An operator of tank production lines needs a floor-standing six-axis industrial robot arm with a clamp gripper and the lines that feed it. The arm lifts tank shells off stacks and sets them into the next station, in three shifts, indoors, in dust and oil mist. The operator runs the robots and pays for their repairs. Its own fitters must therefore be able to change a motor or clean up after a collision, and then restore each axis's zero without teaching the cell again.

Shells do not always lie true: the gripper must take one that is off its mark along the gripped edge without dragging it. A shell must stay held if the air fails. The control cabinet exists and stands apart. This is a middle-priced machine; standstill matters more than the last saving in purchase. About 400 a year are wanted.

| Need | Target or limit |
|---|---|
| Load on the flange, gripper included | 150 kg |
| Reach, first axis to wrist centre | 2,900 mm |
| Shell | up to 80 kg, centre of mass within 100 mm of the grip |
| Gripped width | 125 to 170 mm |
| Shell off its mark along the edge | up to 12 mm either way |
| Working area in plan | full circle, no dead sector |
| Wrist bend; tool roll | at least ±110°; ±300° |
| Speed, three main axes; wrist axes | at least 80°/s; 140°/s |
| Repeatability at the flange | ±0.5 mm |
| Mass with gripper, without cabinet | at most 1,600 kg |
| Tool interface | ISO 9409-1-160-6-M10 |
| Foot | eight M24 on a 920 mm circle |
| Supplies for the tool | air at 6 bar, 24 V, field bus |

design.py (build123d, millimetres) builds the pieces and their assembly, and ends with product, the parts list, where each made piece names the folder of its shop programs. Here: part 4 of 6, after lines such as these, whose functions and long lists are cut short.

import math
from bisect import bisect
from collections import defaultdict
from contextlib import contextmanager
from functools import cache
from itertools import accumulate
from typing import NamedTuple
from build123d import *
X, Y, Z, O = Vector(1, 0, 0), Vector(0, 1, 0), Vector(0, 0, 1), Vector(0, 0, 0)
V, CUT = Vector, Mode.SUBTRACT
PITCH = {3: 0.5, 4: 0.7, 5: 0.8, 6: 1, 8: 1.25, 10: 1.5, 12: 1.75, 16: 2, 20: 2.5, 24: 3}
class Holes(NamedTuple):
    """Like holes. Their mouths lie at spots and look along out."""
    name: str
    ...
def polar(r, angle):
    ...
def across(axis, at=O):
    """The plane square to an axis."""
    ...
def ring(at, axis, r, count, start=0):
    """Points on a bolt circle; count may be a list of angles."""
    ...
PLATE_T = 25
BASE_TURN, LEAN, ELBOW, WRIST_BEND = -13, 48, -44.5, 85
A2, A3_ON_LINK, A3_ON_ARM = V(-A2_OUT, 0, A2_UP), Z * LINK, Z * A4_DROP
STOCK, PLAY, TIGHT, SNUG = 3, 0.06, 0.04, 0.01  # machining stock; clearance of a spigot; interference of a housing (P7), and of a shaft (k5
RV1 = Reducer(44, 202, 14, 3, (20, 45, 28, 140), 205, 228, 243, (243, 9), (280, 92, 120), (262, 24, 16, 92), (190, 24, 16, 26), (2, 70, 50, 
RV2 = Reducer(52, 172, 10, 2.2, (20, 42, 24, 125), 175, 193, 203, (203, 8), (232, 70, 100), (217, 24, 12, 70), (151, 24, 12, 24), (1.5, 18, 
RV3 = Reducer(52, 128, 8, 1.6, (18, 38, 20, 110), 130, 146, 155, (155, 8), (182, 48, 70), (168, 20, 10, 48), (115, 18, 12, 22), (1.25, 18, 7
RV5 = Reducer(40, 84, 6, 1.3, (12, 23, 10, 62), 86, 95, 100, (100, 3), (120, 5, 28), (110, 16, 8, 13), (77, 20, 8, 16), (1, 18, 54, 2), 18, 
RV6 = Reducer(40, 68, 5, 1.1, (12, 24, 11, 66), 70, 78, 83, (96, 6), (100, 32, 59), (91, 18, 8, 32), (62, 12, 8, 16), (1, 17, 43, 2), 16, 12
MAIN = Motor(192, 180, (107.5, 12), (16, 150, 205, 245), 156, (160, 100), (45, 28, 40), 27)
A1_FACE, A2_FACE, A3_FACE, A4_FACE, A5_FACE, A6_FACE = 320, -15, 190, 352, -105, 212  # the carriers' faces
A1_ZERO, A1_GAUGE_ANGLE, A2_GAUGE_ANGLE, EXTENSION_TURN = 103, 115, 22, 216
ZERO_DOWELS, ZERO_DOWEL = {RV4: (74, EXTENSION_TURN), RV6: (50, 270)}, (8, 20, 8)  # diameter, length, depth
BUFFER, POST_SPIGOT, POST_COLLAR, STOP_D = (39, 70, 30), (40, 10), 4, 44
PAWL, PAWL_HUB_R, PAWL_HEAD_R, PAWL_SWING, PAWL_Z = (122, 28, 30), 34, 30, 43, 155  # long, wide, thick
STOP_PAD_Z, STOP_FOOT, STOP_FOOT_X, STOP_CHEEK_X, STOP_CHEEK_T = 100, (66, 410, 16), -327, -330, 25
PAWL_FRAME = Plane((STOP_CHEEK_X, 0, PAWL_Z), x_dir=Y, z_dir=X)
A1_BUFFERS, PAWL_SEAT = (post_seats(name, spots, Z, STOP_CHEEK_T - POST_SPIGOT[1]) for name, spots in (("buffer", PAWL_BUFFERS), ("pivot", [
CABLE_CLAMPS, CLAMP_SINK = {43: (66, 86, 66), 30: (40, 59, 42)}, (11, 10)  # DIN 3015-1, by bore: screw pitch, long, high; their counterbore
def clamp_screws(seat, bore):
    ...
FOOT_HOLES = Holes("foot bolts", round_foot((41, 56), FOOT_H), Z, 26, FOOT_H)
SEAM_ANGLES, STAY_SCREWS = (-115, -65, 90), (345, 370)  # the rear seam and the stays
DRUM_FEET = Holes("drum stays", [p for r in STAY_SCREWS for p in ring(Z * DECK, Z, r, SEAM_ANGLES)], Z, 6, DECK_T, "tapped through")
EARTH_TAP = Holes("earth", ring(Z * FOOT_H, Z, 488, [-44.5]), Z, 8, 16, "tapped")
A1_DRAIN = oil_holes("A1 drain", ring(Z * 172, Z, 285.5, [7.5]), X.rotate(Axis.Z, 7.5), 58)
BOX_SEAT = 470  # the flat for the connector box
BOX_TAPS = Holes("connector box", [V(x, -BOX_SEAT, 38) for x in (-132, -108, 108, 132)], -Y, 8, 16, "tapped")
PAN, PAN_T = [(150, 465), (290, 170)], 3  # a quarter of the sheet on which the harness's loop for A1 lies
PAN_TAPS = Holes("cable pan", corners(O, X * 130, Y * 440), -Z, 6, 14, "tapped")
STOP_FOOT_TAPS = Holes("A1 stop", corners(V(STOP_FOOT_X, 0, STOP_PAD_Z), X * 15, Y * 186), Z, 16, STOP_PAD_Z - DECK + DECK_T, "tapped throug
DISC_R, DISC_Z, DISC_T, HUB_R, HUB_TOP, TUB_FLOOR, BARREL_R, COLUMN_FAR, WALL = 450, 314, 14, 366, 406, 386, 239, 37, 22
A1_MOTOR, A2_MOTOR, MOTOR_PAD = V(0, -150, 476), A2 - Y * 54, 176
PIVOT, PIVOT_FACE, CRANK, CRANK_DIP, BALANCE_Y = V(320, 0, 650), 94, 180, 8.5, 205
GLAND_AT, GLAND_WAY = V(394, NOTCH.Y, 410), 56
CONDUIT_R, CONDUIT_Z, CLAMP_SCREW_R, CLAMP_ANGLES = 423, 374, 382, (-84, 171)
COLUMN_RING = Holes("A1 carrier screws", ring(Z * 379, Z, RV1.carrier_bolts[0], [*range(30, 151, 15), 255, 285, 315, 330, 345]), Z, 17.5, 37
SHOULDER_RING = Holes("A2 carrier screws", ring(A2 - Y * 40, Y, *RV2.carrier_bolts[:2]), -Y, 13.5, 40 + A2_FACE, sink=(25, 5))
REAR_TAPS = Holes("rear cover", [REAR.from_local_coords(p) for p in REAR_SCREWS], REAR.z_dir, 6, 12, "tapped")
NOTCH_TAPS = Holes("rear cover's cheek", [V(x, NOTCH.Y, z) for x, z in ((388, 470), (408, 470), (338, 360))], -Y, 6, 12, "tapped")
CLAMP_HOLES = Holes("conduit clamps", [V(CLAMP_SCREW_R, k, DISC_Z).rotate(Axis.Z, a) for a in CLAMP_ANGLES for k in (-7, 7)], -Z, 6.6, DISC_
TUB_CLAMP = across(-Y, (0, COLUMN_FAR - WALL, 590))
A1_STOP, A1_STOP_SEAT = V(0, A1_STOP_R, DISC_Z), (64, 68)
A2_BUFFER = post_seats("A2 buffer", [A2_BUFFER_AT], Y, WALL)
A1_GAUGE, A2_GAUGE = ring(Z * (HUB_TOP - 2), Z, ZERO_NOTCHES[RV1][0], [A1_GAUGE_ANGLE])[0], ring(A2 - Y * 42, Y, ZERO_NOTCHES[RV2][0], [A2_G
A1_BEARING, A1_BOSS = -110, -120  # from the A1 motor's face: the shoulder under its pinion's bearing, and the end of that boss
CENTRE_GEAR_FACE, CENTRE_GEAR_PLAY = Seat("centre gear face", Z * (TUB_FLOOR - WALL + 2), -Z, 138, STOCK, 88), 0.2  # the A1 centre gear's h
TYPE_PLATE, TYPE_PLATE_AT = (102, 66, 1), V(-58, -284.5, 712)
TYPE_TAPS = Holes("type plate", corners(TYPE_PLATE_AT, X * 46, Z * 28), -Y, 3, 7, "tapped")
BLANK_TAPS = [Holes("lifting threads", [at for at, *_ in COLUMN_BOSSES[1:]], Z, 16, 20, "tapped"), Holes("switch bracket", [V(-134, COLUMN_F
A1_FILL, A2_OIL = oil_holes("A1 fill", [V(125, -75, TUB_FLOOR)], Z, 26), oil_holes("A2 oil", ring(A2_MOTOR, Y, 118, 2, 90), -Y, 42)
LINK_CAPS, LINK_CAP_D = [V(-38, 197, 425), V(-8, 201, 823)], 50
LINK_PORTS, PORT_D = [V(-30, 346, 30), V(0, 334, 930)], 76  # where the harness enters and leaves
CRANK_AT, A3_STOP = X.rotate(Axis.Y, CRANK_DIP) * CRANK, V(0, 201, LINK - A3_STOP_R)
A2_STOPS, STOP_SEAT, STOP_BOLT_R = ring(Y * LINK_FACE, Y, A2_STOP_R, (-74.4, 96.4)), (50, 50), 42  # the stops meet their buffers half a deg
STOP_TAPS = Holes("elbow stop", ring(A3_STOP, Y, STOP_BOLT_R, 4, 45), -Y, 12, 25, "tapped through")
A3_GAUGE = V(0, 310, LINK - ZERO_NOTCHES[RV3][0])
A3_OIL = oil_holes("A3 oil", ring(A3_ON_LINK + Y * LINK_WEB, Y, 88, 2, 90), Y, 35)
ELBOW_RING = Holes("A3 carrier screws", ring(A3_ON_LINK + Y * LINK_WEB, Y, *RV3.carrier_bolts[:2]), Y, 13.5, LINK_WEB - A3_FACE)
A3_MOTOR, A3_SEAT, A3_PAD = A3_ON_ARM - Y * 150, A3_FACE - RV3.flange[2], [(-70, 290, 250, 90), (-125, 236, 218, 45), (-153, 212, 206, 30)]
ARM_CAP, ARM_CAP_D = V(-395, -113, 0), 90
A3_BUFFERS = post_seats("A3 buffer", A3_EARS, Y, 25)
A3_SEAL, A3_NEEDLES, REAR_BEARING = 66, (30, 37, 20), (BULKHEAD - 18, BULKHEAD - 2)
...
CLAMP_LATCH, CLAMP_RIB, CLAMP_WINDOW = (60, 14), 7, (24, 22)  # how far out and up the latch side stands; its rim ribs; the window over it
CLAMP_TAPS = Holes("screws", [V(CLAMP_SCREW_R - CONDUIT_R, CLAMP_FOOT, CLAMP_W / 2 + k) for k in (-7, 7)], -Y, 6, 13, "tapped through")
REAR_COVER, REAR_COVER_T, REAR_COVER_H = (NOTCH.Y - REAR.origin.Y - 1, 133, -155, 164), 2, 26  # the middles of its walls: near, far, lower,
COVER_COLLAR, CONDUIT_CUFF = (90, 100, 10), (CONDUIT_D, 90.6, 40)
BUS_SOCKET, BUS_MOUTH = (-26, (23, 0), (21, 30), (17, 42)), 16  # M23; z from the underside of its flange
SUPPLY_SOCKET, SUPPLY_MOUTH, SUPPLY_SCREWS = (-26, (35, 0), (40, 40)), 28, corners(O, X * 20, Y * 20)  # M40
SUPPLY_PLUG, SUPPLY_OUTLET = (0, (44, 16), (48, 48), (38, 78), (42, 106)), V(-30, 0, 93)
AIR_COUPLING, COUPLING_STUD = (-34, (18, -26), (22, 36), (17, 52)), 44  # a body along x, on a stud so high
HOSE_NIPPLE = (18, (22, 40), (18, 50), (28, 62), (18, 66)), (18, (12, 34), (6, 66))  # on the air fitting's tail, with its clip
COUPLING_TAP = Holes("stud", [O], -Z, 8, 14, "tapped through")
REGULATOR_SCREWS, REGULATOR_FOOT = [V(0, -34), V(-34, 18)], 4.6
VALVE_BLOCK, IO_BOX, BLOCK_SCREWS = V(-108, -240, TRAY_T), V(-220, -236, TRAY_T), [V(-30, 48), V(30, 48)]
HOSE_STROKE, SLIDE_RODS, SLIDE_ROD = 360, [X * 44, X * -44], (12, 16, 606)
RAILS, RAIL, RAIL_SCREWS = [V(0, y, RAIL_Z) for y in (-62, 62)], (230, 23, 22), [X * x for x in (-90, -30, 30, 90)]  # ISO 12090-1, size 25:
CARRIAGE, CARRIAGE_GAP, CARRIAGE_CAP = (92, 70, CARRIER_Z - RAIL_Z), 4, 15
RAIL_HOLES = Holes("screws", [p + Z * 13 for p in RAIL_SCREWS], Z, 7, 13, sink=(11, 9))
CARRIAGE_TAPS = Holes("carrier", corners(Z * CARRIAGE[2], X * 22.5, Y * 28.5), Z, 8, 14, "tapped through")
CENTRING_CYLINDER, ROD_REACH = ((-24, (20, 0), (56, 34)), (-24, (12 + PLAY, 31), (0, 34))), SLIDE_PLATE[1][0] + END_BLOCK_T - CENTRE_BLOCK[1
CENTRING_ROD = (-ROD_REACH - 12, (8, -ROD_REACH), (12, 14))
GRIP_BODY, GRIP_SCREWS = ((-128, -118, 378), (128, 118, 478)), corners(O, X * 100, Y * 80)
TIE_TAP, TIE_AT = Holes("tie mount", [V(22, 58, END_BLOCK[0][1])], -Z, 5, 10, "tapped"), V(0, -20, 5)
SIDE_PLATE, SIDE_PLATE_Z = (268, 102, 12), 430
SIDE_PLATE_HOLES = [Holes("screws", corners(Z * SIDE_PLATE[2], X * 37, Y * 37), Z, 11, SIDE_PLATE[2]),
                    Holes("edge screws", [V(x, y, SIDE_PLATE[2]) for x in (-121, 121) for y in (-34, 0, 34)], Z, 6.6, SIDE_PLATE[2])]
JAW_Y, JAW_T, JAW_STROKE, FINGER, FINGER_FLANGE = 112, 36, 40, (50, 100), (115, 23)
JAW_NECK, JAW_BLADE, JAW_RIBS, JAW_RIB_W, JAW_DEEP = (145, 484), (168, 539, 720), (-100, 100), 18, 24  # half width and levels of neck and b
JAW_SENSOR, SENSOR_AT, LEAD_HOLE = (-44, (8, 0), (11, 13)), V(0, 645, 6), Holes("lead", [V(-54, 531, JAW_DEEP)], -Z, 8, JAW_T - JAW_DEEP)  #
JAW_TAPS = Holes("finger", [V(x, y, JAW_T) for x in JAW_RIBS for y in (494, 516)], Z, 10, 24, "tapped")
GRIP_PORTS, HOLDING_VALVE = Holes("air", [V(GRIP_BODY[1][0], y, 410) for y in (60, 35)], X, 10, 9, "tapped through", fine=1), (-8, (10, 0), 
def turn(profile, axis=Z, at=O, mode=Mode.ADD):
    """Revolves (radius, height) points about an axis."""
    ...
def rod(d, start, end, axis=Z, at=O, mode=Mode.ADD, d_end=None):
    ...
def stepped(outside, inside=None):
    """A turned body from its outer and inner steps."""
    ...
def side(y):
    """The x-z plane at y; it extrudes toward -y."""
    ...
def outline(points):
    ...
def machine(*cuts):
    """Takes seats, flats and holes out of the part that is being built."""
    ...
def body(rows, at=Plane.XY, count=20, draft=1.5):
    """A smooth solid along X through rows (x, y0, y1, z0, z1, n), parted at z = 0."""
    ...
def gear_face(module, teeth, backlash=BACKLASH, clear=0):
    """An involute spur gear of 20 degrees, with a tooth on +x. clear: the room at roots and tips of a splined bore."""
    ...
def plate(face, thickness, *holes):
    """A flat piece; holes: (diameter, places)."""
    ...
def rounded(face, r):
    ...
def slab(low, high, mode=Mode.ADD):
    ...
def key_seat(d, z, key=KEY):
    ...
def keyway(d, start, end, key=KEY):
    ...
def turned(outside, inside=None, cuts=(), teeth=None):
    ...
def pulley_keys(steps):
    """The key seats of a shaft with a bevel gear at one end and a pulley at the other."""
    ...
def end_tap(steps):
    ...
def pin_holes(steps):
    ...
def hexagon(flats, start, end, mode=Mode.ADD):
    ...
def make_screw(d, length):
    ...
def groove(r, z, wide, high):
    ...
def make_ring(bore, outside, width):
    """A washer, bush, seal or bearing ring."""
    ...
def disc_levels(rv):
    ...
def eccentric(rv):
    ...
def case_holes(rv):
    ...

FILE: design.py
def make_cycloid_disc(rv):
    with BuildPart() as part:
        def flank(t):
            centre = V(*polar(rv.pin_circle, t)) - V(*polar(rv.throw, rv.pins * t))
            normal = V(*polar(rv.pin_circle, t)) - V(*polar(rv.throw * rv.pins, rv.pins * t))
            return centre - normal.normalized() * (rv.pin_d / 2 + 0.15)

        lobe = 360 / (rv.pins - 1)
        rim = Wire([Edge.make_spline([flank(lobe * (k + i / 12)) for i in range(13)]) for k in range(rv.pins - 1)])
        plate(Face(rim), rv.levels[2], (2 * (rv.bore + rv.throw), [O]), (eccentric(rv), ring(O, Z, rv.crank_circle, 2 * rv.gears[3])))
    return part.part


def main_bearing_width(rv):
    return min(rv.race - rv.carrier + 2, rv.levels[3] - disc_levels(rv)[2])


def make_main_bearing(rv):
    return make_ring(2 * rv.carrier, 2 * rv.race, main_bearing_width(rv))


def make_main_seal(rv):
    """A shaft seal whose lip presses on the carrier."""
    with BuildPart() as part:
        r = rv.carrier
        turn([(r + 1, 0), (rv.race + 0.4, 0), (rv.race + 0.4, 6), (rv.race - 2, 6), (rv.race - 2, 2), (r + 3, 2), (r + 2, 6), (r + 0.5, 6), (r - 0.5, 4.5)])
    return part.part


def make_centre_gear():
    with BuildPart() as part:
        module, teeth = RV1.gears[:2]
        top = A1_FACE - CENTRE_GEAR_FACE.at.Z + CENTRE_GEAR_PLAY
        extrude(Pos(0, 0, -30) * gear_face(module, CENTRE_WHEEL), 24, dir=Z)
        rod(132, top, 24)
        extrude(Pos(0, 0, 1) * gear_face(module, teeth), 20, dir=Z)
        rod(2 * RV1.bore - PLAY, 24, 44)
        rod(112, top, 44, mode=CUT)
    return part.part


NOSE_O_RING = (41.5, -3.8)  # radius and z: it seals a main motor on the floor of its pilot, inside the A1 carrier's screws


def motor_sockets(m):
    """The mouths of the power and the resolver socket, and the way that they look."""
    if m is MAIN:
        return [(V(120, -12, 178), -Y), (V(102, -24, 226), -Y)]
    return [(V(114, 18, 112), -Z), (V(114, -20, 150), -Z)]


def motor_holes(m):
    return Holes("flange", ring(Z * m.levels[0], Z, m.bolts[0], 4, 45), Z, m.bolts[1] + 1.5, m.levels[0])


def notched(size, notch):
    """A square whose corners are hollowed for the flange screws."""
    half, points = size / 2, []
    for a in range(0, 360, 90):
        points += [V(*p).rotate(Axis.Z, a) for p in ((half, half - notch - 6), (half - 0.6 * notch, half - notch), (half - notch, half - 0.6 * notch), (half - notch - 6, half))]
    return rounded(outline(points), 5)


def make_motor_case(m):
    with BuildPart() as part:
        flange, stator, brake, cap = m.levels
        extrude(rounded(Face.make_rect(m.square, m.square), 18), flange, dir=Z)
        rod(m.spigot - PLAY, -4, 0)
        extrude(Pos(0, 0, flange) * notched(m.square - 8, 33), stator - flange, dir=Z)
        extrude(Pos(0, 0, stator) * notched(m.square, 36), brake - stator, dir=Z)
        loft([Pos(0, 0, brake) * notched(m.cap + 8, 28), Pos(0, 0, cap) * notched(m.cap - 4, 27)], ruled=True)
        turn([(0, cap), (23, cap), (21, cap + 8), (14, cap + 12), (0, cap + 13)])
        for at in ring(Z * cap, Z, 0.44 * m.cap, 4, 45):  # the cap's screws
            rod(11, -4, 0, Z, at, CUT)
            add(Pos(at - Z * 4) * make_screw(4, 4))
        for at, out in motor_sockets(m):
            knee = at - out * 18
            rod(26, m.cap / 2 - 12 - knee.X, 15, X, knee)
            rod(24, -18, 0, out, at)
            rod(23, 0, 10, out, at)
        bearing = m.shaft[0] + 40
        turn([(0, -4), (m.shaft[0] / 2 + 1, -4), (m.shaft[0] / 2 + 1, 0), (bearing / 2, 0), (bearing / 2, 20), (m.stator[0] / 2, 20), (m.stator[0] / 2, stator - 6), (bearing / 2, stator - 6),
              (bearing / 2, stator + 12), (0.38 * m.cap, stator + 12), (0.38 * m.cap, brake), (26, brake), (26, cap - 4), (0, cap - 4)], mode=CUT)
        if m is MAIN:
            groove(*NOSE_O_RING, 4, 2.4)
        machine(motor_holes(m))
    return part.part


def make_motor_stator(m):
    with BuildPart() as part:
        outside, bore, end = m.stator[0] / 2, m.stator[1] / 2, m.levels[1] - 8
        turn([(bore, 36), (bore + 4, 36), (bore + 6, 22), (outside - 8, 22), (outside - 6, 36), (outside, 36),
              (outside, end - 14), (outside - 6, end - 14), (outside - 8, end), (bore + 6, end), (bore + 4, end - 14), (bore, end - 14)])
    return part.part

def make_motor_rotor(m, splined=False):
    with BuildPart() as part:
        d, socket, depth = m.shaft
        stepped((-4, (d - PLAY, 18.1), (d + 8, 40), (m.stator[1] - 2, m.levels[1] - 22), (d + 8, m.levels[1] - 6.1), (d - PLAY, m.levels[2]), (20, m.levels[3] - 6)))
        if splined:
            extrude(Pos(0, 0, -4) * gear_face(*A6_SPLINE, BACKLASH - SPLINE_PLAY, 0.2), depth, dir=Z, mode=CUT)
        else:
            rod(socket, -4, depth - 4, mode=CUT)
            keyway(socket, -4, depth - 4, BIG_KEY if m is MAIN else KEY)
    return part.part


def make_motor_bearing(m):
    return make_ring(m.shaft[0], m.shaft[0] + 40, 18)


def make_motor_brake(m):
    return make_ring(m.shaft[0] + 1, 0.76 * m.cap, m.levels[2] - m.levels[1] - 14)


def make_resolver():
    return make_ring(21, 52, 20)


def make_round_plug():
    """M23, with its coupling nut."""
    return turned((0, (28, 22), (25, 48), (20, 60)), (0, (23, 10), (0, 60)))


def make_round_socket():
    with BuildPart() as part:
        plate(rounded(Face.make_rect(32, 32), 4), 3, (3.4, ROUND_SCREWS))
        stepped((-14, (ROUND_CUTOUT - 0.5, 0), (23, 17)))
    return part.part


def make_bus_socket():
    with BuildPart() as part:
        plate(rounded(Face.make_rect(36, 36), 4), 3, (3.4, ROUND_SCREWS))
        stepped(BUS_SOCKET)
    return part.part


def make_supply_socket():
    with BuildPart() as part:
        plate(rounded(Face.make_rect(52, 52), 5), 4, (4.5, SUPPLY_SCREWS))
        stepped(SUPPLY_SOCKET)
    return part.part


def make_supply_plug():
    """M40, with its coupling nut and a gland at the side."""
    with BuildPart() as part:
        stepped(SUPPLY_PLUG, (0, (40, 12), (0, SUPPLY_PLUG[-1][1])))
        rod(18, 0, -SUPPLY_OUTLET.X, -X, Z * SUPPLY_OUTLET.Z)
    return part.part


def make_hose_nipple():
    return turned(*HOSE_NIPPLE)


def make_air_coupling():
    with BuildPart() as part:
        stepped(AIR_COUPLING)
        hexagon(24, -26, -16)
        rod(26, 12, 32)
    with BuildPart() as unit:
        add(across(X, Z * COUPLING_STUD) * part.part)
        rod(18, 0, COUPLING_STUD)
        hexagon(22, 0, 12)
        rod(7.2, AIR_COUPLING[0], AIR_COUPLING[-1][1], X, Z * COUPLING_STUD, CUT)
        machine(COUPLING_TAP)
    return unit.part


def make_heavy_socket(size):
    with BuildPart() as part:
        plate(rounded(Face.make_rect(size[0] + 20, size[1]), 3), 3, (4.5, socket_screws(size)))
        extrude(rounded(Face.make_rect(size[0], size[1] - 1), 5), 18, dir=Z)
        extrude(Pos(0, 0, 18) * rounded(Face.make_rect(*size[:2]), 5), 8, dir=Z)
        extrude(Pos(0, 0, -10) * rounded(Face.make_rect(size[0] - 10, size[1] - 10), 6), 46, dir=Z)
    return part.part


def make_heavy_plug(size):
    """A hood with side entry and two latches."""
    with BuildPart() as part:
        length, width, high = size
        extrude(side(width / 2) * rounded(outline([(-length / 2, 26), (length / 2, 26), (length / 2, 26 + high), (-length / 6, 26 + high), (-length / 2, 26 + 0.6 * high)]), 4), width, dir=-Y)
        rod(0.85 * width, 0, 26, X, V(length / 2, 0, high + 2))
        for x in (-length / 3, length / 3):
            slab((x - 8, -width / 2 - 3, 12), (x + 8, width / 2 + 3, 44))
        extrude(Face.make_rect(length + 2, width - 1), 18, dir=Z, mode=CUT)
        extrude(Pos(0, 0, 18) * Face.make_rect(length + 2, width), 8, dir=Z, mode=CUT)
        extrude(rounded(Face.make_rect(length - 10, width - 10), 6), 36, dir=Z, mode=CUT)
    return part.part


def ribs(r, *levels):
    """Barbs round a plastic piece that is pushed into a bore toward -z."""
    return [p for z in levels for p in ((r, z - 2.5), (r + 0.12, z - 1.5), (r + 0.12, z), (r, z))]


def make_cap(d, sheet=0):
    """It snaps behind a sheet, or holds in a bore by its ribs."""
    with BuildPart() as part:
        r = d / 2
        barbs = [(r + 0.4, -sheet - 0.1), (r, -sheet - 0.1)] if sheet else ribs(r, -5.5, -2.5)
        turn([(0, 0.5), (r - 1.5, 0.5), (r - 1.5, -9), (r - 0.5, -9), *barbs, (r, 0), (1.14 * r, 0), (1.12 * r, 2), (0.8 * r, 3), (0, 3.5)])
    return part.part


def make_edge_bush():
    with BuildPart() as part:
        r = CABLE_TUBE[1] / 2
        turn([(r - 3, -12), (r - 0.5, -12), *ribs(r, -8, -4), (r, 0), (r + 4, 0), (r + 3, 3), (r, 4), (r - 3, 3), (r - 4, 0)])
    return part.part


def clamp_holes(bore):
    seat = CABLE_CLAMPS[bore][2] - CLAMP_SINK[1]
    return Holes("screws", clamp_screws(Plane.XY.offset(seat), bore), Z, 6.6, seat, sink=CLAMP_SINK)


def make_cable_clamp(bore):  # its two halves are one piece here
    _, length, high = CABLE_CLAMPS[bore]
    with BuildPart() as part:
        plate(rounded(Face.make_rect(length, 30), 5), high)
        machine(clamp_holes(bore))
        rod(bore, -15, 15, Y, Z * high / 2, CUT)
    return part.part


def make_conduit_socket():
    return turned(*SOCKET, [SOCKET_HOLES])


def conduit_holder():
    """It stands on the column's disc, with a lip over its edge."""
    (out, latch), edge, lip = CLAMP_LATCH, DISC_R + 1 - CONDUIT_R, CLAMP_FOOT - DISC_T
    with BuildPart() as part:
        with BuildSketch():
            Circle(CLAMP_R)
            split(bisect_by=side(CLAMP_FOOT), keep=Keep.BOTTOM)
            add(outline([(-CLAMP_R, 0), (-CLAMP_R, CLAMP_FOOT + 6), (6 - CLAMP_R, CLAMP_FOOT), (edge, CLAMP_FOOT), (edge, lip), (out - 12, lip), (out, CLAMP_FOOT), (out, latch),
                         polar(CLAMP_R, 48)]))
            Circle(CONDUIT_D / 2, mode=CUT)
        extrude(amount=CLAMP_W, dir=Z)
        slab((out - 4, lip, CLAMP_RIB), (out, latch, CLAMP_W - CLAMP_RIB), CUT)
        slab((out - 17, latch, (CLAMP_W - CLAMP_WINDOW[0]) / 2), (out, latch + CLAMP_WINDOW[1], (CLAMP_W + CLAMP_WINDOW[0]) / 2), CUT)
        rod(6, -1, CLAMP_W + 1, Z, V(7 - CLAMP_R, -5))  # hinge pin
        machine(CLAMP_TAPS)
    return part.part


def make_conduit_clamp():
    return conduit_holder().split(side(0), Keep.TOP)


def make_clamp_cap():
    return conduit_holder().split(side(0), Keep.BOTTOM)


def make_tie_mount():
    with BuildPart() as part:
        plate(Pos(0, -11) * rounded(Face.make_rect(16, 36), 3), TIE_AT.Z, (5.5, [O]))
        with Locations((0, TIE_AT.Y, 0)):
            Box(6, 22, 5, mode=CUT)
    return part.part


def make_cartridge(axis):
    tip = PIN_LIFT - GAUGE_REACH[axis]
    return turned((tip, (3, tip + 5), (10 - PLAY, -GAUGE[2]), (12, 0), (20, 6), (16, 16)))


def make_wrist_buffer():
    return turned((-A5_BUFFER[2], (8, 0), A5_BUFFER[:2]))


def make_holding_valve():
    return turned(HOLDING_VALVE)


def make_grease_nipple():
    with BuildPart() as part:
        stepped((-5.5, (6, 0), (4, 7), (6.5, 11)))
        hexagon(7, 0, 3)
    return part.part


def make_accumulator():
    with BuildPart() as part:
        rod(136, 10, 150)
        fillet(part.edges().filter_by(GeomType.CIRCLE), 60)
        rod(18, -14, 0)
        hexagon(27, 0, 14)
        rod(10, -14, 30, mode=CUT)
    return part.part


def make_pressure_gauge():
    return turned((-11, (20, 0), (27, 12), (48, 34)))


def make_fill_valve():
    return turned((-10, (10, 0), (17, 8), (19, 30)))


def make_hose_fitting():
    """A bulkhead hose fitting; its nut is ISO 4035 M16."""
    with BuildPart() as part:
        stepped((-34, (12, -18), (16, 0), (20, 40)))
        hexagon(24, 0, 9)
        rod(8, -34, 40, mode=CUT)
    return part.part


KNOB_THREAD = Holes("knob", [V(0, 52, 28)], Y, 30, 12)


def make_regulator():
    with BuildPart() as part:
        plate(rounded(outline([(-42, 28), (-42, 8), (-20, -42), (20, -42), (20, 28)]), 4), REGULATOR_FOOT, (5.5, REGULATOR_SCREWS))
        extrude(rounded(Face.make_rect(44, 52), 6), 50, dir=Z)
        rod(34, 20, 40, Y, Z * 28)
        rod(30, 40, 52, Y, Z * 28)
        rod(30, 50, 58)
    return part.part


def make_regulator_knob():
    with BuildPart() as part:
        rod(40, 40, 88, Y, Z * 28, d_end=36)
        chamfer(part.edges().sort_by(Axis.Y)[-1], 3)
        rod(30, 40, 52, Y, Z * 28, CUT)
    return part.part


def tray_unit(length, high):
    plate(Pos(0, 12) * Face.make_rect(length, 84), 3, (5.5, BLOCK_SCREWS))
    slab((-length / 2, -30, 0), (length / 2, 40, high))


def make_valve_block():
    with BuildPart() as part:
        tray_unit(110, 22)
        with Locations((0, 5, 36)), GridLocations(21, 0, 5, 1):
            Box(18, 66, 28)
    return part.part


def make_io_box():
    with BuildPart() as part:
        tray_unit(90, 66)
    return part.part


GRIP_HOLES = Holes("mount", [p + Z * 403 for p in GRIP_SCREWS], Z, 11, 25, sink=(18, 75))
GRIP_TAPS = [Holes("side", [V(p.X, way.Y * GRIP_BODY[1][1], SIDE_PLATE_Z + p.Y) for p in h.spots], way, round(h.d - 0.8), 16, "tapped through") for h in SIDE_PLATE_HOLES for way in (Y, -Y)]


def finger_section(play):
    return side(0) * outline([(way * (x + play), z + play * k) for way in (1, -1) for x, z, k in ((46, 478.1, 1), (46, 460, 1), (70, 460, 1), (70, 440, -1))[::way]])


def make_gripper_body():
    with BuildPart() as part:
        slab(*GRIP_BODY)
        for way in (1, -1):
            rod(50, 0, GRIP_BODY[1][1] + 8, Y * way, Z * SIDE_PLATE_Z)
            rod(18, 0, GRIP_BODY[1][1] + 13, Y * way, Z * SIDE_PLATE_Z)
            extrude(Pos(0, way * (FINGER[0] - JAW_STROKE), 0) * finger_section(0.05), FINGER[1] - FINGER[0] + JAW_STROKE, dir=Y * way, mode=CUT)
        machine(GRIP_HOLES, *GRIP_TAPS, GRIP_PORTS)
    return part.part


def make_gripper_finger():
    with BuildPart() as part:
        extrude(Pos(0, FINGER[0], 0) * finger_section(0), FINGER[1] - FINGER[0], dir=Y)
        slab((-80, FINGER[0], 478.1), (80, JAW_Y, 526))
        slab((-FINGER_FLANGE[0], JAW_Y - FINGER_FLANGE[1], JAW_NECK[1]), (FINGER_FLANGE[0], JAW_Y, 526))
        machine(Holes("jaw", [V(p.X, JAW_Y, p.Y) for p in JAW_TAPS.spots], Y, 11, FINGER_FLANGE[1]))
    return part.part


def make_centring_cylinder():
    return turned(*CENTRING_CYLINDER)


def make_centring_rod():
    return turned(CENTRING_ROD)


def make_jaw_sensor():
    return turned(JAW_SENSOR)


def rail_section(play=0):
    """A head over a waist; the balls are left out"""
    half, high = RAIL[1] / 2 + play, RAIL[2] + play
    flank = [(half, 0), (half, 6), (half - 3, 9), (half - 3, 13), (half, 16), (half, high - 2), (half - 2, high)]
    return Plane.YZ * outline(flank + [(-y, z) for y, z in flank[::-1]])


def make_guide_rail():
    with BuildPart() as part:
        extrude(rail_section(), RAIL[0] / 2, both=True)
        machine(RAIL_HOLES)
    return part.part


def make_carriage():
    with BuildPart() as part:
        length, width, high = CARRIAGE
        slab((-length / 2, -width / 2, CARRIAGE_GAP), (length / 2, width / 2, high))
        chamfer(part.edges().filter_by(Axis.X), 1)
        extrude(rail_section(TIGHT), length, both=True, mode=CUT)
        machine(CARRIAGE_TAPS)
    return part.part


def make_carriage_cap():
    with BuildPart() as part:
        length, width, high = CARRIAGE
        slab((length / 2, 1 - width / 2, CARRIAGE_GAP), (length / 2 + CARRIAGE_CAP, width / 2 - 1, high - 1))
        fillet(part.edges().filter_by(Axis.X), 5)
        extrude(rail_section(0.2), length, both=True, mode=CUT)
    return part.part


# ---- Assembly: each copy gets its place, its body and its way in

PLACES, BODIES, FASTENERS = defaultdict(list), defaultdict(list), {}
JOINS, JOINTS, COUPLES, LOOPS, DRIVES, ORDER, BENCH, PLUGS, HOLDS = [], [], [], [], [], [], [], {}, {}
STOPS, FOLLOWERS, SPRINGS = [], [], []
# Range from the pose, deg/s, rated and peak N m. Ratios are 204, 225, 208, 157, 154 and 102; at 85% (wrist 70%) the motors' stall torque gives
# 4,690, 5,170, 4,770, 1,320, 1,300 and 860 N m, and the wrist's reducers limit the last three.
# A1, A2, A3 and A5 have buffered stops just beyond these ranges.
AXES = {"A1": ((A1_ZERO - 185, A1_ZERO + 185), 95, 4600, 12000), "A2": ((-138, 8), 93, 5100, 13400), "A3": ((-253.5, 20.5), 90, 4700, 10000),
        "A4": ((-350, 350), 162, 1000, 2000), "A5": ((-40, 210), 164, 980, 2000),
        "A6": ((-530, 170), 229, 620, 1000)}  # it stands half a turn from its zero, with the gripper's lines laid round the front
BEARINGS = {"6001": (12, 28, 8), "6004": (20, 42, 12), "6805": (25, 37, 7), "6812": (60, 78, 10), "6007": (35, 62, 14), "6009": (45, 75, 16), "6010": (50, 80, 16), "16014": (70, 110, 13), "NNF 5010": ROLLERS}
PAID_OUT = {"hose slide": HOSE_STROKE}  # toward the ends of A4 and A5 the wrist draws the hose out of its housing


def xyz(v, digits=3):
    return [round(c, digits) + 0 for c in v]


def located(place):
    return place.location if isinstance(place, Plane) else place if isinstance(place, Location) else Pos(place)


def spin(angle):
    return Rot(0, 0, angle)


def join(kind, copies, other):
    JOINS.extend([copy, other, kind] for copy in copies)


def couple(follower, driver, between, **how):
    COUPLES.append({"follows": follower.joint, "drive": driver.joint, "between": between, **how})


class Link(NamedTuple):
    """A body of the mechanism, in one of its frames."""
    name: str
    frame: Location
    joint: str = ""

    def at(self, place):
        return self._replace(frame=self.frame * located(place))

    def point(self, p=O):
        return xyz((self.frame * Pos(p)).position)

    def way(self, v):
        return xyz((self.frame * Pos(v)).position - self.frame.position, 6)

    def hinged(self, name, on, joint=None, **more):
        """A new body that turns on another, about z of this frame."""
        JOINTS.append({"name": joint or name, "type": "hinge", "on": on.name, "moves": name, "at": self.point(), "axis": self.way(Z), **more})
        return Link(name, self.frame, joint or name)

    def set(self, piece, *places):
        copies = []
        for place in places or [O]:
            PLACES[piece].append(self.frame * located(place))
            copies.append(f"{piece}-{len(PLACES[piece])}")
        BODIES[self.name] += copies
        return copies

    def step(self, copies, *moves, **more):
        """moves: from its place outward."""
        way = {"from": self.way(moves[0].normalized()), "travel": round(moves[0].length)} if len(moves) == 1 else {"path": [self.way(m) for m in moves]} if moves else {}
        (BENCH[-1] if BENCH else ORDER).append({"put": copies, **way, **more})
        return copies[0]

    def put(self, piece, places=O, *moves, **joins):
        copies = self.set(piece, *(places if isinstance(places, list) else [places]))
        for kind, other in joins.items():
            join(kind, copies, other)
        return self.step(copies, *moves)

    @contextmanager
    def group(self, name, *moves):
        """What is put inside is built on the bench, and then fitted as one."""
        BENCH.append([])
        yield
        ORDER.append({"group": name, "steps": BENCH.pop()})
        self.step(["@" + name], *moves)

    def fasten(self, piece, standard, holes, lift, travel, *moves):
        FASTENERS[piece] = standard
        return self.put(piece, [across(holes.out, p + holes.out * lift) for p in holes.spots], holes.out * travel, *moves)

    def screws(self, holes, length, lift=0, *moves, kind="Screw"):
        """Cap screws in a pattern of holes, their heads lift above the mouths. Class 10.9, with thread locker; its join is left out"""
        size = f"M{max(d for d in PITCH if d <= holes.d)}x{length}"
        return self.fasten(f"{kind} {size}", "ISO4762 " + size, holes, lift, length + 1, *moves)

    def studs(self, holes, length, lift):
        return self.fasten(f"Stud M{holes.d}x{length}", f"ROD M{holes.d}x{length}", holes, lift, length)

    def plugs(self, holes):
        self.fasten("Oil plug", "ISO4026 M10x10", holes[0], -3, 16)

    def washered(self, holes, length):
        """Cap screws on hardened washers, which keep the casting under 230 MPa."""
        standard, thickness = {12: ("ISO7089 M12", 2.5), 16: ("hardened washer ISO 7092 M16", 2.5)}[round(holes.d - 1.5)]
        self.fasten(f"Washer {standard.split()[-1]}", standard, holes, 0, 20)
        self.screws(holes, length, thickness)

    def buffers(self, cuts, screw=50):
        holes = cuts[-1]
        for p in holes.spots:
            post = self.at(across(holes.out, p + holes.out * POST_SPIGOT[1]))
            post.put("Buffer", Z * POST_COLLAR, Z * 35, press=post.put("Buffer post", O, Z * 20))
        self.screws(holes, screw, POST_SPIGOT[1] + POST_BORE[1][1], kind="Painted screw")

    def cartridge(self, axis, at, out):
        self.put(f"{axis} gauge cartridge", across(out, at), out * (GAUGE_REACH[axis] + 5))

    def sealed(self, piece, steps):
        """A piece with a sealed spigot; its O-ring is stretched into the groove."""
        spigot, o_ring = self.put(piece), self.set(f"{piece} O-ring", Z * (steps[1][1] + steps[2][1]) / 2)
        join("press", [self.step(o_ring, in_place="opened")], spigot)

    def lock_nuts(self, holes):
        self.fasten("Lock nut M5", "ISO7040 M5", holes._replace(out=-holes.out), holes.depth, 14)

    def belt(self, piece, place):
        return self.step(self.set(piece, place), in_place="wound")

    def bearing(self, size, z, move, shaft, body, housing=None, fit="press"):
        """The inner ring is pressed on the copy shaft of this body. The outer ring belongs to another: pressed or glued into the copy housing, or a sliding fit."""
        rings = self.set(f"Bearing {size} inner ring", Z * z) + body._replace(frame=self.frame).set(f"Bearing {size} outer ring", Z * z)
        JOINS.extend([ring, seat, kind] for ring, seat, kind in zip(rings, (shaft, housing), ("press", fit)) if seat)
        self.step(rings, move)

    def key(self, d, z, *moves, key=KEY):
        return self.put("Key {}x{}x{}".format(*key), key_seat(d, z, key).at, X * (key[3] + 1), *moves)


def reducer(axis, rv, carrier, case, case_turns):
    """Sets a reducer's parts; its cranks follow the axis. Gives all copies, the first crank's body and its copy."""
    (first, second, last), ratio = disc_levels(rv), -rv.pins if case_turns else rv.pins
    housing, *parts = case.set(f"{axis} reducer case") + carrier.set(f"{axis} reducer carrier") + case.set(f"{axis} main seal", Z * rv.nose[1])
    parts += case.set(f"{axis} main bearing", Z * (first - 1 - main_bearing_width(rv)), Z * last)
    parts += carrier.set(f"{axis} carrier O-ring", Z * rv.o_rings[0][1]) + case.set(f"{axis} case O-ring", Z * rv.o_rings[1][1])
    cranks = [carrier.at(p).hinged(f"{axis} crank {k}", carrier) for k, p in enumerate(ring(O, Z, rv.crank_circle, rv.gears[3]), 1)]
    shafts = [crank.set(f"{axis} crank")[0] for crank in cranks]
    for k, (z, way) in enumerate(((first, 1), (second, -1)), 1):
        disc = cranks[0].at(V(way * rv.throw, 0, z)).hinged(f"{axis} disc {k}", cranks[0], range=sorted(ratio * end for end in AXES[axis][0]))
        parts += disc.set(f"{axis} cycloid disc", Pos(X * -rv.crank_circle) * spin(90 - 90 * way))
        couple(disc, case if case_turns else carrier, [parts[-1], housing if case_turns else parts[0]], ratio=ratio, unit=True)
    for crank, shaft in zip(cranks, shafts):
        couple(crank, disc, [shaft, parts[-1]], ratio=-1, unit=True)
    return [housing, *parts, *shafts], cranks[0], shafts[0]


def fit_reducer(axis, rv, parts, carrier, case, travel):
    """A reducer whose zero mark is a dowel gets it on the bench."""
    with case.group(f"{axis} reducer", -Z * travel):
        case.step(parts)
        carrier.put("Zero dowel", V(*polar(*ZERO_DOWELS[rv]), rv.levels[3] - ZERO_DOWEL[2]), Z * 20, press=parts[1])


def motor(axis, m, case, rotor, *moves):
    """Puts a motor with its two plugs, and lists it as the drive of its axis."""
    size, (_, stator, brake, _) = "Main" if m is MAIN else "Wrist", m.levels
    parts = case.set(f"{size} motor case") + case.set(f"{size} motor stator") + rotor.set("A6 motor rotor" if axis == "A6" else f"{size} motor rotor")
    seal = case.set("Main motor O-ring", Z * NOSE_O_RING[1]) if m is MAIN else []
    case.step(parts + seal + case.set(f"{size} motor bearing", O, Z * (stator - 6)) + case.set(f"{size} motor brake", Z * (stator + 14)) + case.set(f"{size} motor resolver", Z * (brake + 4)), *moves)
    _, speed, rated, peak = AXES[axis]
    DRIVES.append({"joint": axis, "by": parts[1:], "rated": rated, "peak": peak, "speed": speed, "brake": True} | ({"with": "A4"} if axis > "A4" else {}))  # A6 turns with A5 too
    for name, (at, out) in zip((f"XM{axis[1]}", f"XP{axis[1]}"), motor_sockets(m)):
        round_plug(name, case.at(across(out, at)), parts[0])
    return parts[2]


def geared_motor(axis, m, case, rotor, pinion, *moves):
    """A motor gets its pinion or pulley on the bench, and is screwed on."""
    with case.group(f"{axis} motor", *moves):
        socket = motor(axis, m, case, rotor)
        with rotor.group(f"{axis} motor {'pinion' if m is MAIN else 'pulley'}", -Z * 50):
            wheel = shaft = rotor.put(pinion)
            if axis in MOTOR_PULLEYS:
                rotor.key(MOTOR_BORE, MOTOR_PULLEYS[axis] + PULLEY_W / 2)
                wheel = rotor.put("Motor pulley", Z * MOTOR_PULLEYS[axis], Z * 120, press=shaft)
            if axis == "A1":
                rotor.bearing("6009", A1_BEARING, -Z * 70, shaft, case, "Column-1", "glue")
            join("press", [shaft], socket)
            rotor.key(m.shaft[1], STUB_KEY, key=BIG_KEY if m is MAIN else KEY)
    case.screws(motor_holes(m), 35 if m is MAIN else 30)
    return wheel


def round_plug(name, mouth, socket):
    PLUGS[name] = {"on": socket, "drawn": mouth.put("Round plug", O, Z * 12), "by": "M23 6" if name.startswith("XM") else "M23 12", "at": mouth.point(Z * 60), "out": mouth.way(Z)}


def round_socket(name, wall):
    socket = wall.put("Round socket", O, Z * 20)
    wall.screws(Holes("socket", ROUND_SCREWS, Z, 3, 3), 8, 3)
    round_plug(name, wall.at(Z * 7), socket)
    PLUGS[name + " inside"] = {"on": socket, "by": "M23 12", "at": wall.point(Z * -14), "out": wall.way(-Z)}


def heavy_socket(name, kind, size, wall):
    socket = wall.put(f"{kind} socket", O, Z * 20)
    wall.screws(Holes("socket", socket_screws(size), Z, 4, 3), 8, 3)
    plug = wall.put(f"{kind} plug", O, Z * 40, snap=socket)  # its latches are levers
    PLUGS[name] = {"on": socket, "drawn": plug, "by": "heavy-duty", "at": wall.point(V(size[0] / 2 + 26, 0, size[2] + 2)), "out": wall.way(X)}
    PLUGS[name + " inside"] = {"on": socket, "by": "lead", "at": wall.point(Z * -10), "out": wall.way(-Z)}


def conduit_socket(name, face, grommet):
    HOLDS[name] = mark(face, Z * 24, Z, by=face.put("Conduit socket", O, Z * 20))
    face.screws(SOCKET_HOLES, 16)
    HOLDS[name]["by"] = face.put(grommet, Z * 8, Z * 40, press=HOLDS[name]["by"])


def cable_clamp(name, seat, bore, screw, *moves):
    high = CABLE_CLAMPS[bore][2]
    HOLDS[name] = mark(seat, Z * high / 2, -Y, by=seat.put(f"Cable clamp {bore}", O, Z * 120))
    seat.screws(clamp_holes(bore), screw, 0, *moves)


def earth(name, face, tap, length, out):
    screw = face.screws(tap, length, 1, kind="Earth screw")
    PLUGS[name] = {"on": screw, "by": f"ring M{tap.d}", "at": face.point(tap.spots[0]), "out": face.way(out), "row": face.way(tap.out)}


def gauge(axis, seat, in_oil=True):
    if in_oil:
        seat.put("Gauge O-ring", V(CARTRIDGE_X, 0, -GAUGE_RECESS[1] / 2), Z * 10)
    seat.put("Gauge plate", O, Z * 25)
    seat.screws(gauge_taps(Plane.XY), 12, GAUGE[2])
    seat.cartridge(axis, CARTRIDGE_TAP.spots[0], Z)


def build_base(base):
    floor = base.at(-Z * PLATE_T)
    plates = [spin(turn) * flip for turn in (0, 180) for flip in (Pos(), Pos(Z * PLATE_T) * Rot(0, 180, 0))]
    floor.put("Floor plate", plates)
    anchors = Holes("anchors", [V(i * x, j * y, PLATE_T) for x, y in ANCHORS for i in (1, -1) for j in (1, -1)], Z, 24, PLATE_T)
    floor.studs(anchors, 60, 60 - PLATE_T)  # resin anchors, without the 210 that stand in the concrete
    floor.fasten("Washer M24", "ISO7089 M24", anchors, 0, 40)
    floor.fasten("Nut M24", "ISO4032 M24", anchors, 4, 40)
    with base.group("base frame", Z * 100):
        base.put("Base frame")
        base.put("Cable pan", -Z * PAN_T, -Z * 20)
        base.screws(PAN_TAPS, 12, PAN_T)
    base.fasten("Washer M24", "ISO7089 M24", FOOT_HOLES, 0, 70)
    base.fasten("Foot bolt", "ISO4017 M24x65", FOOT_HOLES, 4, 130)
    base.put("Cable tube seal", Z * 162, Z * 50, press="Base frame-1")
    base.plugs(A1_DRAIN)
    earth("foot earth", base, EARTH_TAP, 12, V(1, -2, 0).normalized())
    base.put("Drum stay", [spin(a) for a in SEAM_ANGLES], Z * 20)
    base.screws(DRUM_FEET, 16, STAY_T)


def build_trailing_stop(base):
    cheek = base.at(PAWL_FRAME)
    pawl = cheek.at(Z * (POST_COLLAR + 0.2)).hinged("A1 pawl", base, range=[0, 2 * PAWL_SWING])
    with base.group("A1 stop", Z * 200):
        cheek.put("Stop cheek", O, Y * 20, weld=base.put("Stop foot", V(STOP_FOOT_X, 0, STOP_PAD_Z)))
        cheek.buffers(A1_BUFFERS, 45)
        cheek.put("Thrust washer", O, Z * 20)
        lever = pawl.put("Stop pawl", spin(-PAWL_SWING), Z * 40)
        cheek.put("Pawl pivot", O, Z * 50)
        cheek.screws(PAWL_SEAT[-1], 45, POST_SPIGOT[1] + POST_BORE[1][1], kind="Painted screw")
    base.screws(STOP_FOOT_TAPS, 35, STOP_FOOT[2])
    STOPS.extend({"joint": pawl.joint, "at": at, "between": [lever, f"Buffer-{k}"]} for k, at in enumerate((0, 2 * PAWL_SWING), 1))
    FOLLOWERS.append({"joint": pawl.joint, "between": [lever, "A1 stop pin-1"], "pushed": True})


def build_drum(base):
    """Its segments come off sideways, with the column in place."""
    for piece, start, arc in zip(("Drum front", "Drum side", "Drum side"), SEAM_ANGLES, (FRONT_ARC, SIDE_ARC, SIDE_ARC)):
        base.at(spin(start + arc / 2)).put(piece, O, X * 450)
    for seam in (base.at(spin(a)) for a in SEAM_ANGLES):
        seam.put("Seam strap", SEAM, DRUM_OUT * 10)
        seam.at(SEAM).screws(Holes("strap", [X * x for x in STRAP_HOLES], Z, 6, 0), 12, STRAP[2])


def build_connector_box(base):
    panel, (left, right) = base.at(PANEL.offset(FRAME_T + GASKET_SET)), (base.at(s) for s in SIDE_BOXES)
    with base.group("connector box", -Y * 150):
        box = base.put("Connector box")
        for holes in BOX_NUTS:
            base.put("Clinch nut", [across(-holes.out, p - holes.out * BOX_T) for p in holes.spots], holes.out * -10, press=box)
        base.put("Box back", O, -Z * 200, weld=box)
        foot = base.put("Box foot", side(-BOX_SEAT), -Z * 90, weld=box)
        base.put("Box floor", V(0, -BOX_SEAT - BOX_FOOT[2] - BOX_FLOOR[1] / 2, BOX_FLOOR_Z), -Z * 20, weld=box)
        base.put("Box frame", PANEL, PANEL.z_dir * 20, weld=box)
        base.put("Zero pointer", POINTER_AT, Z * 20, weld=box)
        for wall, name in ((left, "Power"), (right, "Converter")):
            wall.put(f"{name} box", O, Z * 20, weld=box)
        HOLDS["box"] = mark(base, TRANSIT_AT - Y * TRANSIT[2] / 2, Y, by=base.put("Cable transit", across(-Y, TRANSIT_AT), Y * 30, press=foot))
    base.screws(BOX_TAPS, 20, BOX_FOOT[2])
    earth("box earth", base.at(side(-BOX_SEAT)), BOX_EARTH, 10, -X)
    heavy_socket("X30", "Power", POWER_SOCKET, left.at(SIDE_SOCKET).at(spin(180)))
    round_socket("X31", right.at(DATA_SOCKET))
    rim = SIDE_BOX[2] + GASKET_SET
    left.put("Lid gasket", Z * (rim - GASKET_T), Z * 20)
    left.put("Power lid", Z * rim, Z * 20)
    lid = right.at(across(-Z, Z * (rim + LID_T)))
    with right.group("converter", Z * 50):
        lid.put("Standoff", BOARD_SCREWS, -Z * 20, press=lid.put("Converter lid"))
        lid.put("Lid gasket", Z * LID_T, Z * 20)
        lid.put("Converter board", Z * STANDOFF, Z * 20)
        lid.screws(Holes("board", BOARD_SCREWS, Z, 3, 0), 8, STANDOFF + BOARD[2])
    for wall in (left, right):
        wall.screws(Holes("lid", LID_SCREWS, Z, 5, 0), 110, rim + LID_T)
    panel.put("Panel gasket", -Z * GASKET_T, Z * 20)
    with panel.group("connector plate", Z * 50):
        sheet = panel.put("Connector plate")
        face = panel.at(Z * BOX_T)
        for name, at in zip(("X71", "X91"), PANEL_SOCKETS):
            round_socket(name, face.at(at))
        heavy_socket("X61", "Signal", SIGNAL_SOCKET, face.at(Pos(PANEL_SIGNAL) * spin(-90)))
        for at, d in PANEL_BLANKS:
            face.put(f"Blanking plug {d}", at, Z * 20, snap=sheet)
        fitting("air in", face.at(PANEL_AIR), BOX_T)
    base.at(PANEL).screws(PANEL_TAPS, 10, BOX_T + GASKET_SET)
    base.put("Hatch gasket", HATCH_AT, Z * 10)
    base.put("Box hatch", HATCH_AT + Z * GASKET_SET, Z * 10)
    base.screws(BOX_NUTS[0]._replace(d=5), 10, HATCH[2] + GASKET_SET)


def fitting(name, face, wall, piece="Hose fitting"):
    copy = face.put(piece, O, Z * 40)
    face.fasten("Thin nut M16", "ISO4035 M16", Holes("nut", [O], -Z, 16, 0), wall, 35)
    for end, z, out in ((name, 40, Z), (name + " inside", -34, -Z)):
        PLUGS[end] = {"on": copy, "by": "fitting", "at": face.point(Z * z), "out": face.way(out)}

def build_axis_1(base, frame):
    case = base.at(across(-Z, Z * A1_FACE))
    carrier = case.at(spin(BASE_TURN)).hinged("column", base, "A1", range=AXES["A1"][0])
    column, centre = carrier._replace(frame=frame), carrier.hinged("A1 centre gear", carrier)
    parts, crank, crank_gear = reducer("A1", RV1, carrier, case, False)
    wheel, = centre.set("A1 centre gear")
    base.step([*parts, wheel], Z * 60)
    case.screws(case_holes(RV1), 50)
    with column.group("column", Z * 260):
        column.put("Cable tube", O, -Z * 80, press=column.put("Column"))
        column.put("Edge bush", across(-Z, Z * CABLE_TUBE[2]), -Z * 20, press="Cable tube-1")
        column.put("A1 stop pin", across(-Z, A1_STOP), -Z * 80, press="Column-1")
        for k, angle in enumerate(CLAMP_ANGLES, 1):
            clamp = column.at(spin(angle)).at(across(-Y, (CONDUIT_R, CLAMP_W / 2, CONDUIT_Z)))
            HOLDS[f"clamp {k}"] = mark(clamp, Z * CLAMP_W / 2, Z, by=clamp.step(clamp.set("Conduit clamp") + clamp.set("Clamp cap"), X * 110))
        insert = clamp.put("Conduit insert", Z * (CLAMP_W - CONDUIT_INSERT[2]), Z * 25, press="Conduit clamp-2")
        join("press", [insert], "Clamp cap-2")
        column.screws(CLAMP_HOLES, 25)
    column.washered(COLUMN_RING, 85)
    column.cartridge("A1", A1_GAUGE, Z)
    column.plugs(A1_FILL)
    cable_clamp("tube", column.at(TUB_CLAMP), 43, 70, Z * (CLAMP_SINK[1] + 2), Y * 450)
    flange = column.at(Pos(A1_MOTOR) * spin(90))
    rotor = flange.hinged("A1 rotor", column)
    pinion = geared_motor("A1", MAIN, flange, rotor, "A1 pinion", Z * 700)
    couple(centre, crank, [wheel, crank_gear], ratio=-RV1.gears[2] / RV1.gears[1])
    couple(rotor, centre, [pinion, wheel], ratio=CENTRE_WHEEL / A1_PINION_TEETH)
    cheek = column.at(across(-Y, GLAND_AT - Y * REAR_COVER_T))
    with column.group("rear cover", X * 150):
        collar = cheek.put("Cover collar", O, Z * 20, weld=column.put("Rear cover"))
        HOLDS["column"] = mark(cheek, Z * CONDUIT_CUFF[2] / 2, Z, by=cheek.put("Conduit cuff", O, Z * 20, press=collar))
    column.screws(REAR_TAPS, 35, REAR_COVER_H)
    column.screws(NOTCH_TAPS, 12, REAR_COVER_T)
    column.buffers(A2_BUFFER)
    column.put("Type plate", across(-Y, TYPE_PLATE_AT), -Y * 20)
    column.screws(TYPE_TAPS, 6, TYPE_PLATE[2])
    for holes in BLANK_TAPS:
        column.fasten("Blanking screw", "ISO4026 M16x16", holes, 1, 20)
    return column


def build_axis_2(column):
    carrier = column.at(across(Y, A2 + Y * A2_FACE))
    case = carrier.at(spin(LEAN)).hinged("link arm", column, "A2", range=AXES["A2"][0])
    link = case._replace(frame=column.frame * Pos(A2) * Rot(0, LEAN, 0))
    with link.group("link arm", Y * 200):
        casting = link.put("Link arm")
        link.put("Stop pin", [across(-Y, at) for at in A2_STOPS], -Y * 60, press=casting)
        link.put("Elbow stop", across(-Y, A3_STOP), -Y * 30)
        link.screws(STOP_TAPS, 35, ELBOW_STOP[2][1], kind="Painted screw")
        link.put("Crank pin", across(Y, CRANK_AT), Y * 60, press=casting)
        link.at(across(Y, CRANK_AT)).screws(pin_holes(CRANK_PIN), 30)
        link.put("Link cap", [across(-Y, at) for at in LINK_CAPS], -Y * 20, press=casting)
        parts, crank, crank_gear = reducer("A2", RV2, carrier, case, True)
        case.step(parts, -Z * 60)
        case.screws(case_holes(RV2), 55)
        case.put("Shoulder band", O, -Z * 110)
        for holes in BAND_SCREWS:  # low heads, which pass inside the A2 buffer
            case.fasten("Button screw M6x12", "ISO7380 M6x12", holes, 0, 13)
    column.washered(SHOULDER_RING, 50)
    column.cartridge("A2", A2_GAUGE, -Y)
    column.plugs(A2_OIL)
    flange = column.at(across(-Y, A2_MOTOR))
    rotor = flange.hinged("A2 rotor", column)
    couple(rotor, crank, [geared_motor("A2", MAIN, flange, rotor, "A2 pinion", Z * 320), crank_gear], ratio=RV2.gears[2] / RV2.gears[1])
    for name, at, grommet in zip(("shoulder", "elbow"), LINK_PORTS, ("Conduit insert", "Cable grommet")):
        conduit_socket(name, link.at(across(Y, at)), grommet)
    return link


def build_counterbalance(column, link):
    pivot, eye = PIVOT + Y * BALANCE_Y, A2 + (CRANK_AT + Y * BALANCE_Y).rotate(Axis.Y, LEAN)
    column.put("Pivot pin", across(Y, PIVOT), Y * 90, press="Column-1")
    column.at(across(Y, PIVOT)).screws(pin_holes(PIVOT_PIN), 30)
    frame = column.frame * Plane(pivot, x_dir=Y.cross(eye - pivot), z_dir=eye - pivot).location
    cylinder = column.at(across(Y, pivot)).hinged("balancer cylinder", column, range=[-25, 25])._replace(frame=frame)
    piston = cylinder.at(Z * (eye - pivot).length).hinged("balancer rod", cylinder, type="slide", range=[-82, 140])
    LOOPS.append({"between": [piston.name, link.name], "at": piston.point(), "axis": piston.way(Y)})
    with cylinder.group("counterbalance", Y * 240):
        barrel = cylinder.put("Cylinder barrel")
        pipe = cylinder.put("Oil pipe", O, X * 20, weld=barrel)
        head = cylinder.put("Cylinder head", O, -Z * 20, weld=barrel)
        join("weld", [pipe], head)
        near, far = (column._replace(frame=frame).at(across(way)) for way in (-Y, Y))
        near.bearing("NNF 5010", PIVOT_SPACER[2] / 2, Z * 60, None, cylinder, head)
        far.put("Pivot spacer", Z * -PIVOT_SPACER[2] / 2, Z * 80)
        far.bearing("NNF 5010", PIVOT_SPACER[2] / 2, Z * 60, None, cylinder, head)
        cylinder.put("Grease nipple", across(-Z, HEAD_GREASE[0].spots[0]), -Z * 20)
        cylinder.put("Accumulator", [across(-Z, at) for at in ACCUMULATORS], -Z * 30)
        cylinder.put("Pressure gauge", across(-X, PORTS[1].spots[0]), -X * 20)
        cylinder.put("Fill valve", across(X, PORTS[2].spots[0]), X * 20)
        with piston.group("piston", Z * 250):
            piston.put("Piston")
            piston.put("Piston O-ring", Z * (ROD[0] + PISTON[1][2][1]) / 2, Z * 10)
            piston.put("Piston rod", O, Z * 20)
            piston.step(piston.set("Piston seal", Z * PISTON[0][1][1]), in_place="opened")  # stretched into its groove
            piston.screws(ROD_TAPS[0], 55, ROD_STEPS[0] - PISTON[0][0])
        with cylinder.group("gland", Z * 180):
            cylinder.put("Rod seal", Z * GLAND[0][0], -Z * 20, press=cylinder.put("Rod gland"))
            join("press", [cylinder.step(cylinder.set("Gland O-ring", Z * (GLAND[0][1][1] + GLAND[0][2][1]) / 2), in_place="opened")], "Rod gland-1")
        cylinder.screws(GLAND_HOLES, 30)
        piston.studs(ROD_TAPS[1], 55, 27)
        rod_eye = piston.put("Rod eye", O, Z * 40)
        link._replace(frame=piston.frame).at(across(Y)).bearing("NNF 5010", -EYE_W / 2, Z * 60, None, piston, rod_eye)
        piston.put("Grease nipple", across(EYE_FLANK, EYE_FLANK * EYE_R), EYE_FLANK * 20)
        cylinder.studs(HEAD_STAYS, 25, 12)
        cylinder.put("Hood stay", [V(p.X, p.Y) for p in STAYS], -Z * 200)
    for body, at, pin in ((column, PIVOT, PIVOT_PIN), (link, CRANK_AT, CRANK_PIN)):
        end = body.at(across(Y, at))
        end.put("Pin washer", Z * (pin[-1][1] + 0.5), Z * 20)
        end.screws(end_tap(pin), 25, PIN_WASHER[1] + 0.5)
    cylinder.put("Balancer hood", O, -Z * 570)
    cylinder.put("Hood lid", Z * (HOOD_Z[0] - HOOD_LID_T), -Z * 20)
    cylinder.screws(HOOD_CUTS[2], 20, HOOD_LID_T)
    return cylinder


def build_axis_3(link):
    carrier = link.at(across(-Y, A3_ON_LINK + Y * A3_FACE))
    case = carrier.at(spin(-ELBOW)).hinged("arm", link, "A3", range=AXES["A3"][0])
    arm = case._replace(frame=link.frame * Pos(A3_ON_LINK) * Rot(0, ELBOW, 0) * Pos(-A3_ON_ARM))
    with arm.group("arm", -Y * 150):
        casting = arm.put("Arm")
        arm.put("Needle bearing HK 3020", across(-Y, A3_ON_ARM + Y * A3_SEAL), Y * 90, press=casting)
        arm.put("A3 pinion seal", across(Y, A3_ON_ARM + Y * A3_SEAL), Y * 80, press=casting)
        arm.put("Arm cap", across(-Y, ARM_CAP), -Y * 30, press=casting)
        arm.buffers(A3_BUFFERS)
        parts, crank, crank_gear = reducer("A3", RV3, carrier, case, True)
        case.step(parts, -Z * 60)
        case.screws(case_holes(RV3), 45)
    link.washered(ELBOW_RING, 55)
    link.cartridge("A3", A3_GAUGE, Y)
    link.plugs(A3_OIL)
    flange = arm.at(across(-Y, A3_MOTOR))
    rotor = flange.at(spin(ELBOW)).hinged("A3 rotor", arm)
    pinion = geared_motor("A3", MAIN, flange, rotor, "A3 pinion", Z * 360)
    couple(rotor, crank, [pinion, crank_gear], ratio=-(RV3.ratio + 1) / RV3.pins, planet=True)
    return arm


def build_hand(wrist):
    """The swing body with the A5 and A6 reducers, between the cheeks of the fork."""
    carrier = wrist.at(across(Y, Y * A5_FACE))
    case = carrier.at(spin(-90 - WRIST_BEND)).hinged("hand", wrist, "A5", range=AXES["A5"][0], after=PAID_OUT)
    hand = case._replace(frame=wrist.frame * Rot(0, -90 - WRIST_BEND, 0))
    nose = hand.at(across(-Z, Z * A6_FACE))
    output = nose.hinged("flange", hand, "A6", range=AXES["A6"][0])
    flange = output._replace(frame=hand.frame * spin(180))
    pinion, sleeve = hand.at(spin(180 / BEVEL_TEETH)).hinged("A6 pinion", hand), hand.at(across(Y)).hinged("A6 sleeve", hand)
    with wrist.group("hand", -X * 260):
        hand.put("Swing body")
        hand.plugs(HAND_FILL)
        hand.plugs(HAND_DRAIN)
        with pinion.group("A6 pinion", Z * 140):
            shaft = pinion.put("A6 pinion")
            pinion.bearing("6004", CROSS_SEAT, -Z * 50, shaft, hand, "Swing body-1", "glue")
            pinion.bearing("6004", A6_PINION[2][1], Z * 90, shaft, hand)
            pinion.put("Gear spacer", Z * BEVEL_BACK, -Z * 40)
            pinion.key(INNER_D, BEVEL_KEY)
        hand.put("Nose retainer", Z * NOSE_RECESS, Z * 90)
        hand.screws(NOSE_RETAINER_TAPS, 8, NOSE_RETAINER[2])
        driven = hand.step(pinion.set("Bevel gear"), -Z * 22, -Y * 130)
        join("press", [driven], shaft)
        parts, crank, crank_gear = reducer("A6", RV6, output, nose, False)
        fit_reducer("A6", RV6, parts, output, nose, 90)
        hand.screws(NOSE_RING, 40, case_holes(RV6).depth)
        couple(pinion, crank, [shaft, crank_gear], ratio=(RV6.ratio + 1) / RV6.pins, planet=True)
        flange.put("Tool flange", O, Z * 20)
        flange.screws(FLANGE_HOLES, 20)
        parts, crank, crank_gear = reducer("A5", RV5, carrier, case, True)
        case.step(parts, -Z * 60)
        case.screws(case_holes(RV5), 30)
        gauge("A6", hand.at(A6_GAUGE))
    trunnion = hand.at(across(Y))
    with trunnion.group("trunnion", Z * 170):
        trunnion.sealed("Trunnion", TRUNNION[0])
        with sleeve.group("A6 sleeve", -Z * 120):
            shaft = sleeve.put("A6 sleeve")
            sleeve.bearing("6007", TRUNNION[0][0], -Z * 50, shaft, hand, "Trunnion-1", "glue")
            sleeve.bearing("6007", SLEEVE[0][2][1], Z * 80, shaft, hand, "Trunnion-1", "glue")
            for z, way in ((SLEEVE[1][0], -Z), (SLEEVE[1][2][1], Z)):
                sleeve.put("Needle bearing HK 2016", Z * z, way * 20, press=shaft)
            sleeve.put("Sleeve spacer", Z * BEVEL_BACK, -Z * 30)
            sleeve.key(MIDDLE_D, BEVEL_KEY)
            couple(sleeve, pinion, [sleeve.put("Hollow bevel gear", O, -Z * 30, press=shaft), driven], ratio=-1)
        trunnion.put("Sleeve seal", Z * (CASE_FLOOR - 8), Z * 40, press="Trunnion-1")
        sleeve.key(MIDDLE_D, WRIST_BELT_6 + PULLEY_W / 2)
    trunnion.screws(TRUNNION_HOLES, 16)
    trunnion.bearing("16014", TRUNNION[0][-2][1], Z * 80, "Trunnion-1", wrist, "Wrist fork-1")
    return hand, flange, (sleeve, sleeve.put("Sleeve pulley", Z * WRIST_BELT_6, Z * 60, press=shaft)), (crank, crank_gear)


def cross_shaft(wrist, axis, x, steps):
    """A bevel gear comes in through the neck on a forked anvil; its shaft follows from the belt case, and is pressed home on the spacer."""
    place = wrist.at(across(Y, X * x))
    cross = place.at(spin(180 / BEVEL_TEETH)).hinged(f"{axis} cross shaft", wrist)
    gear = wrist.step(cross.set("Bevel gear"), X * (400 - x))
    with cross.group(f"{axis} cross shaft", Z * 160):
        shaft = cross.put(f"{axis} cross shaft", press=gear)
        cross.bearing("6004", CROSS_SEAT, -Z * 50, shaft, wrist)
        cross.put("Gear spacer", Z * BEVEL_BACK, -Z * 40)
        cross.key(INNER_D, BEVEL_KEY)
    place.put("Cross shaft seal", Z * (steps[2][1] - 10), Z * 90, press="Wrist fork-1")
    cross.bearing("6004", steps[2][1], Z * 80, shaft, wrist)
    cross.key(INNER_D, pulley_keys(steps)[1].at.Z, Z * 60)
    return cross, shaft, gear
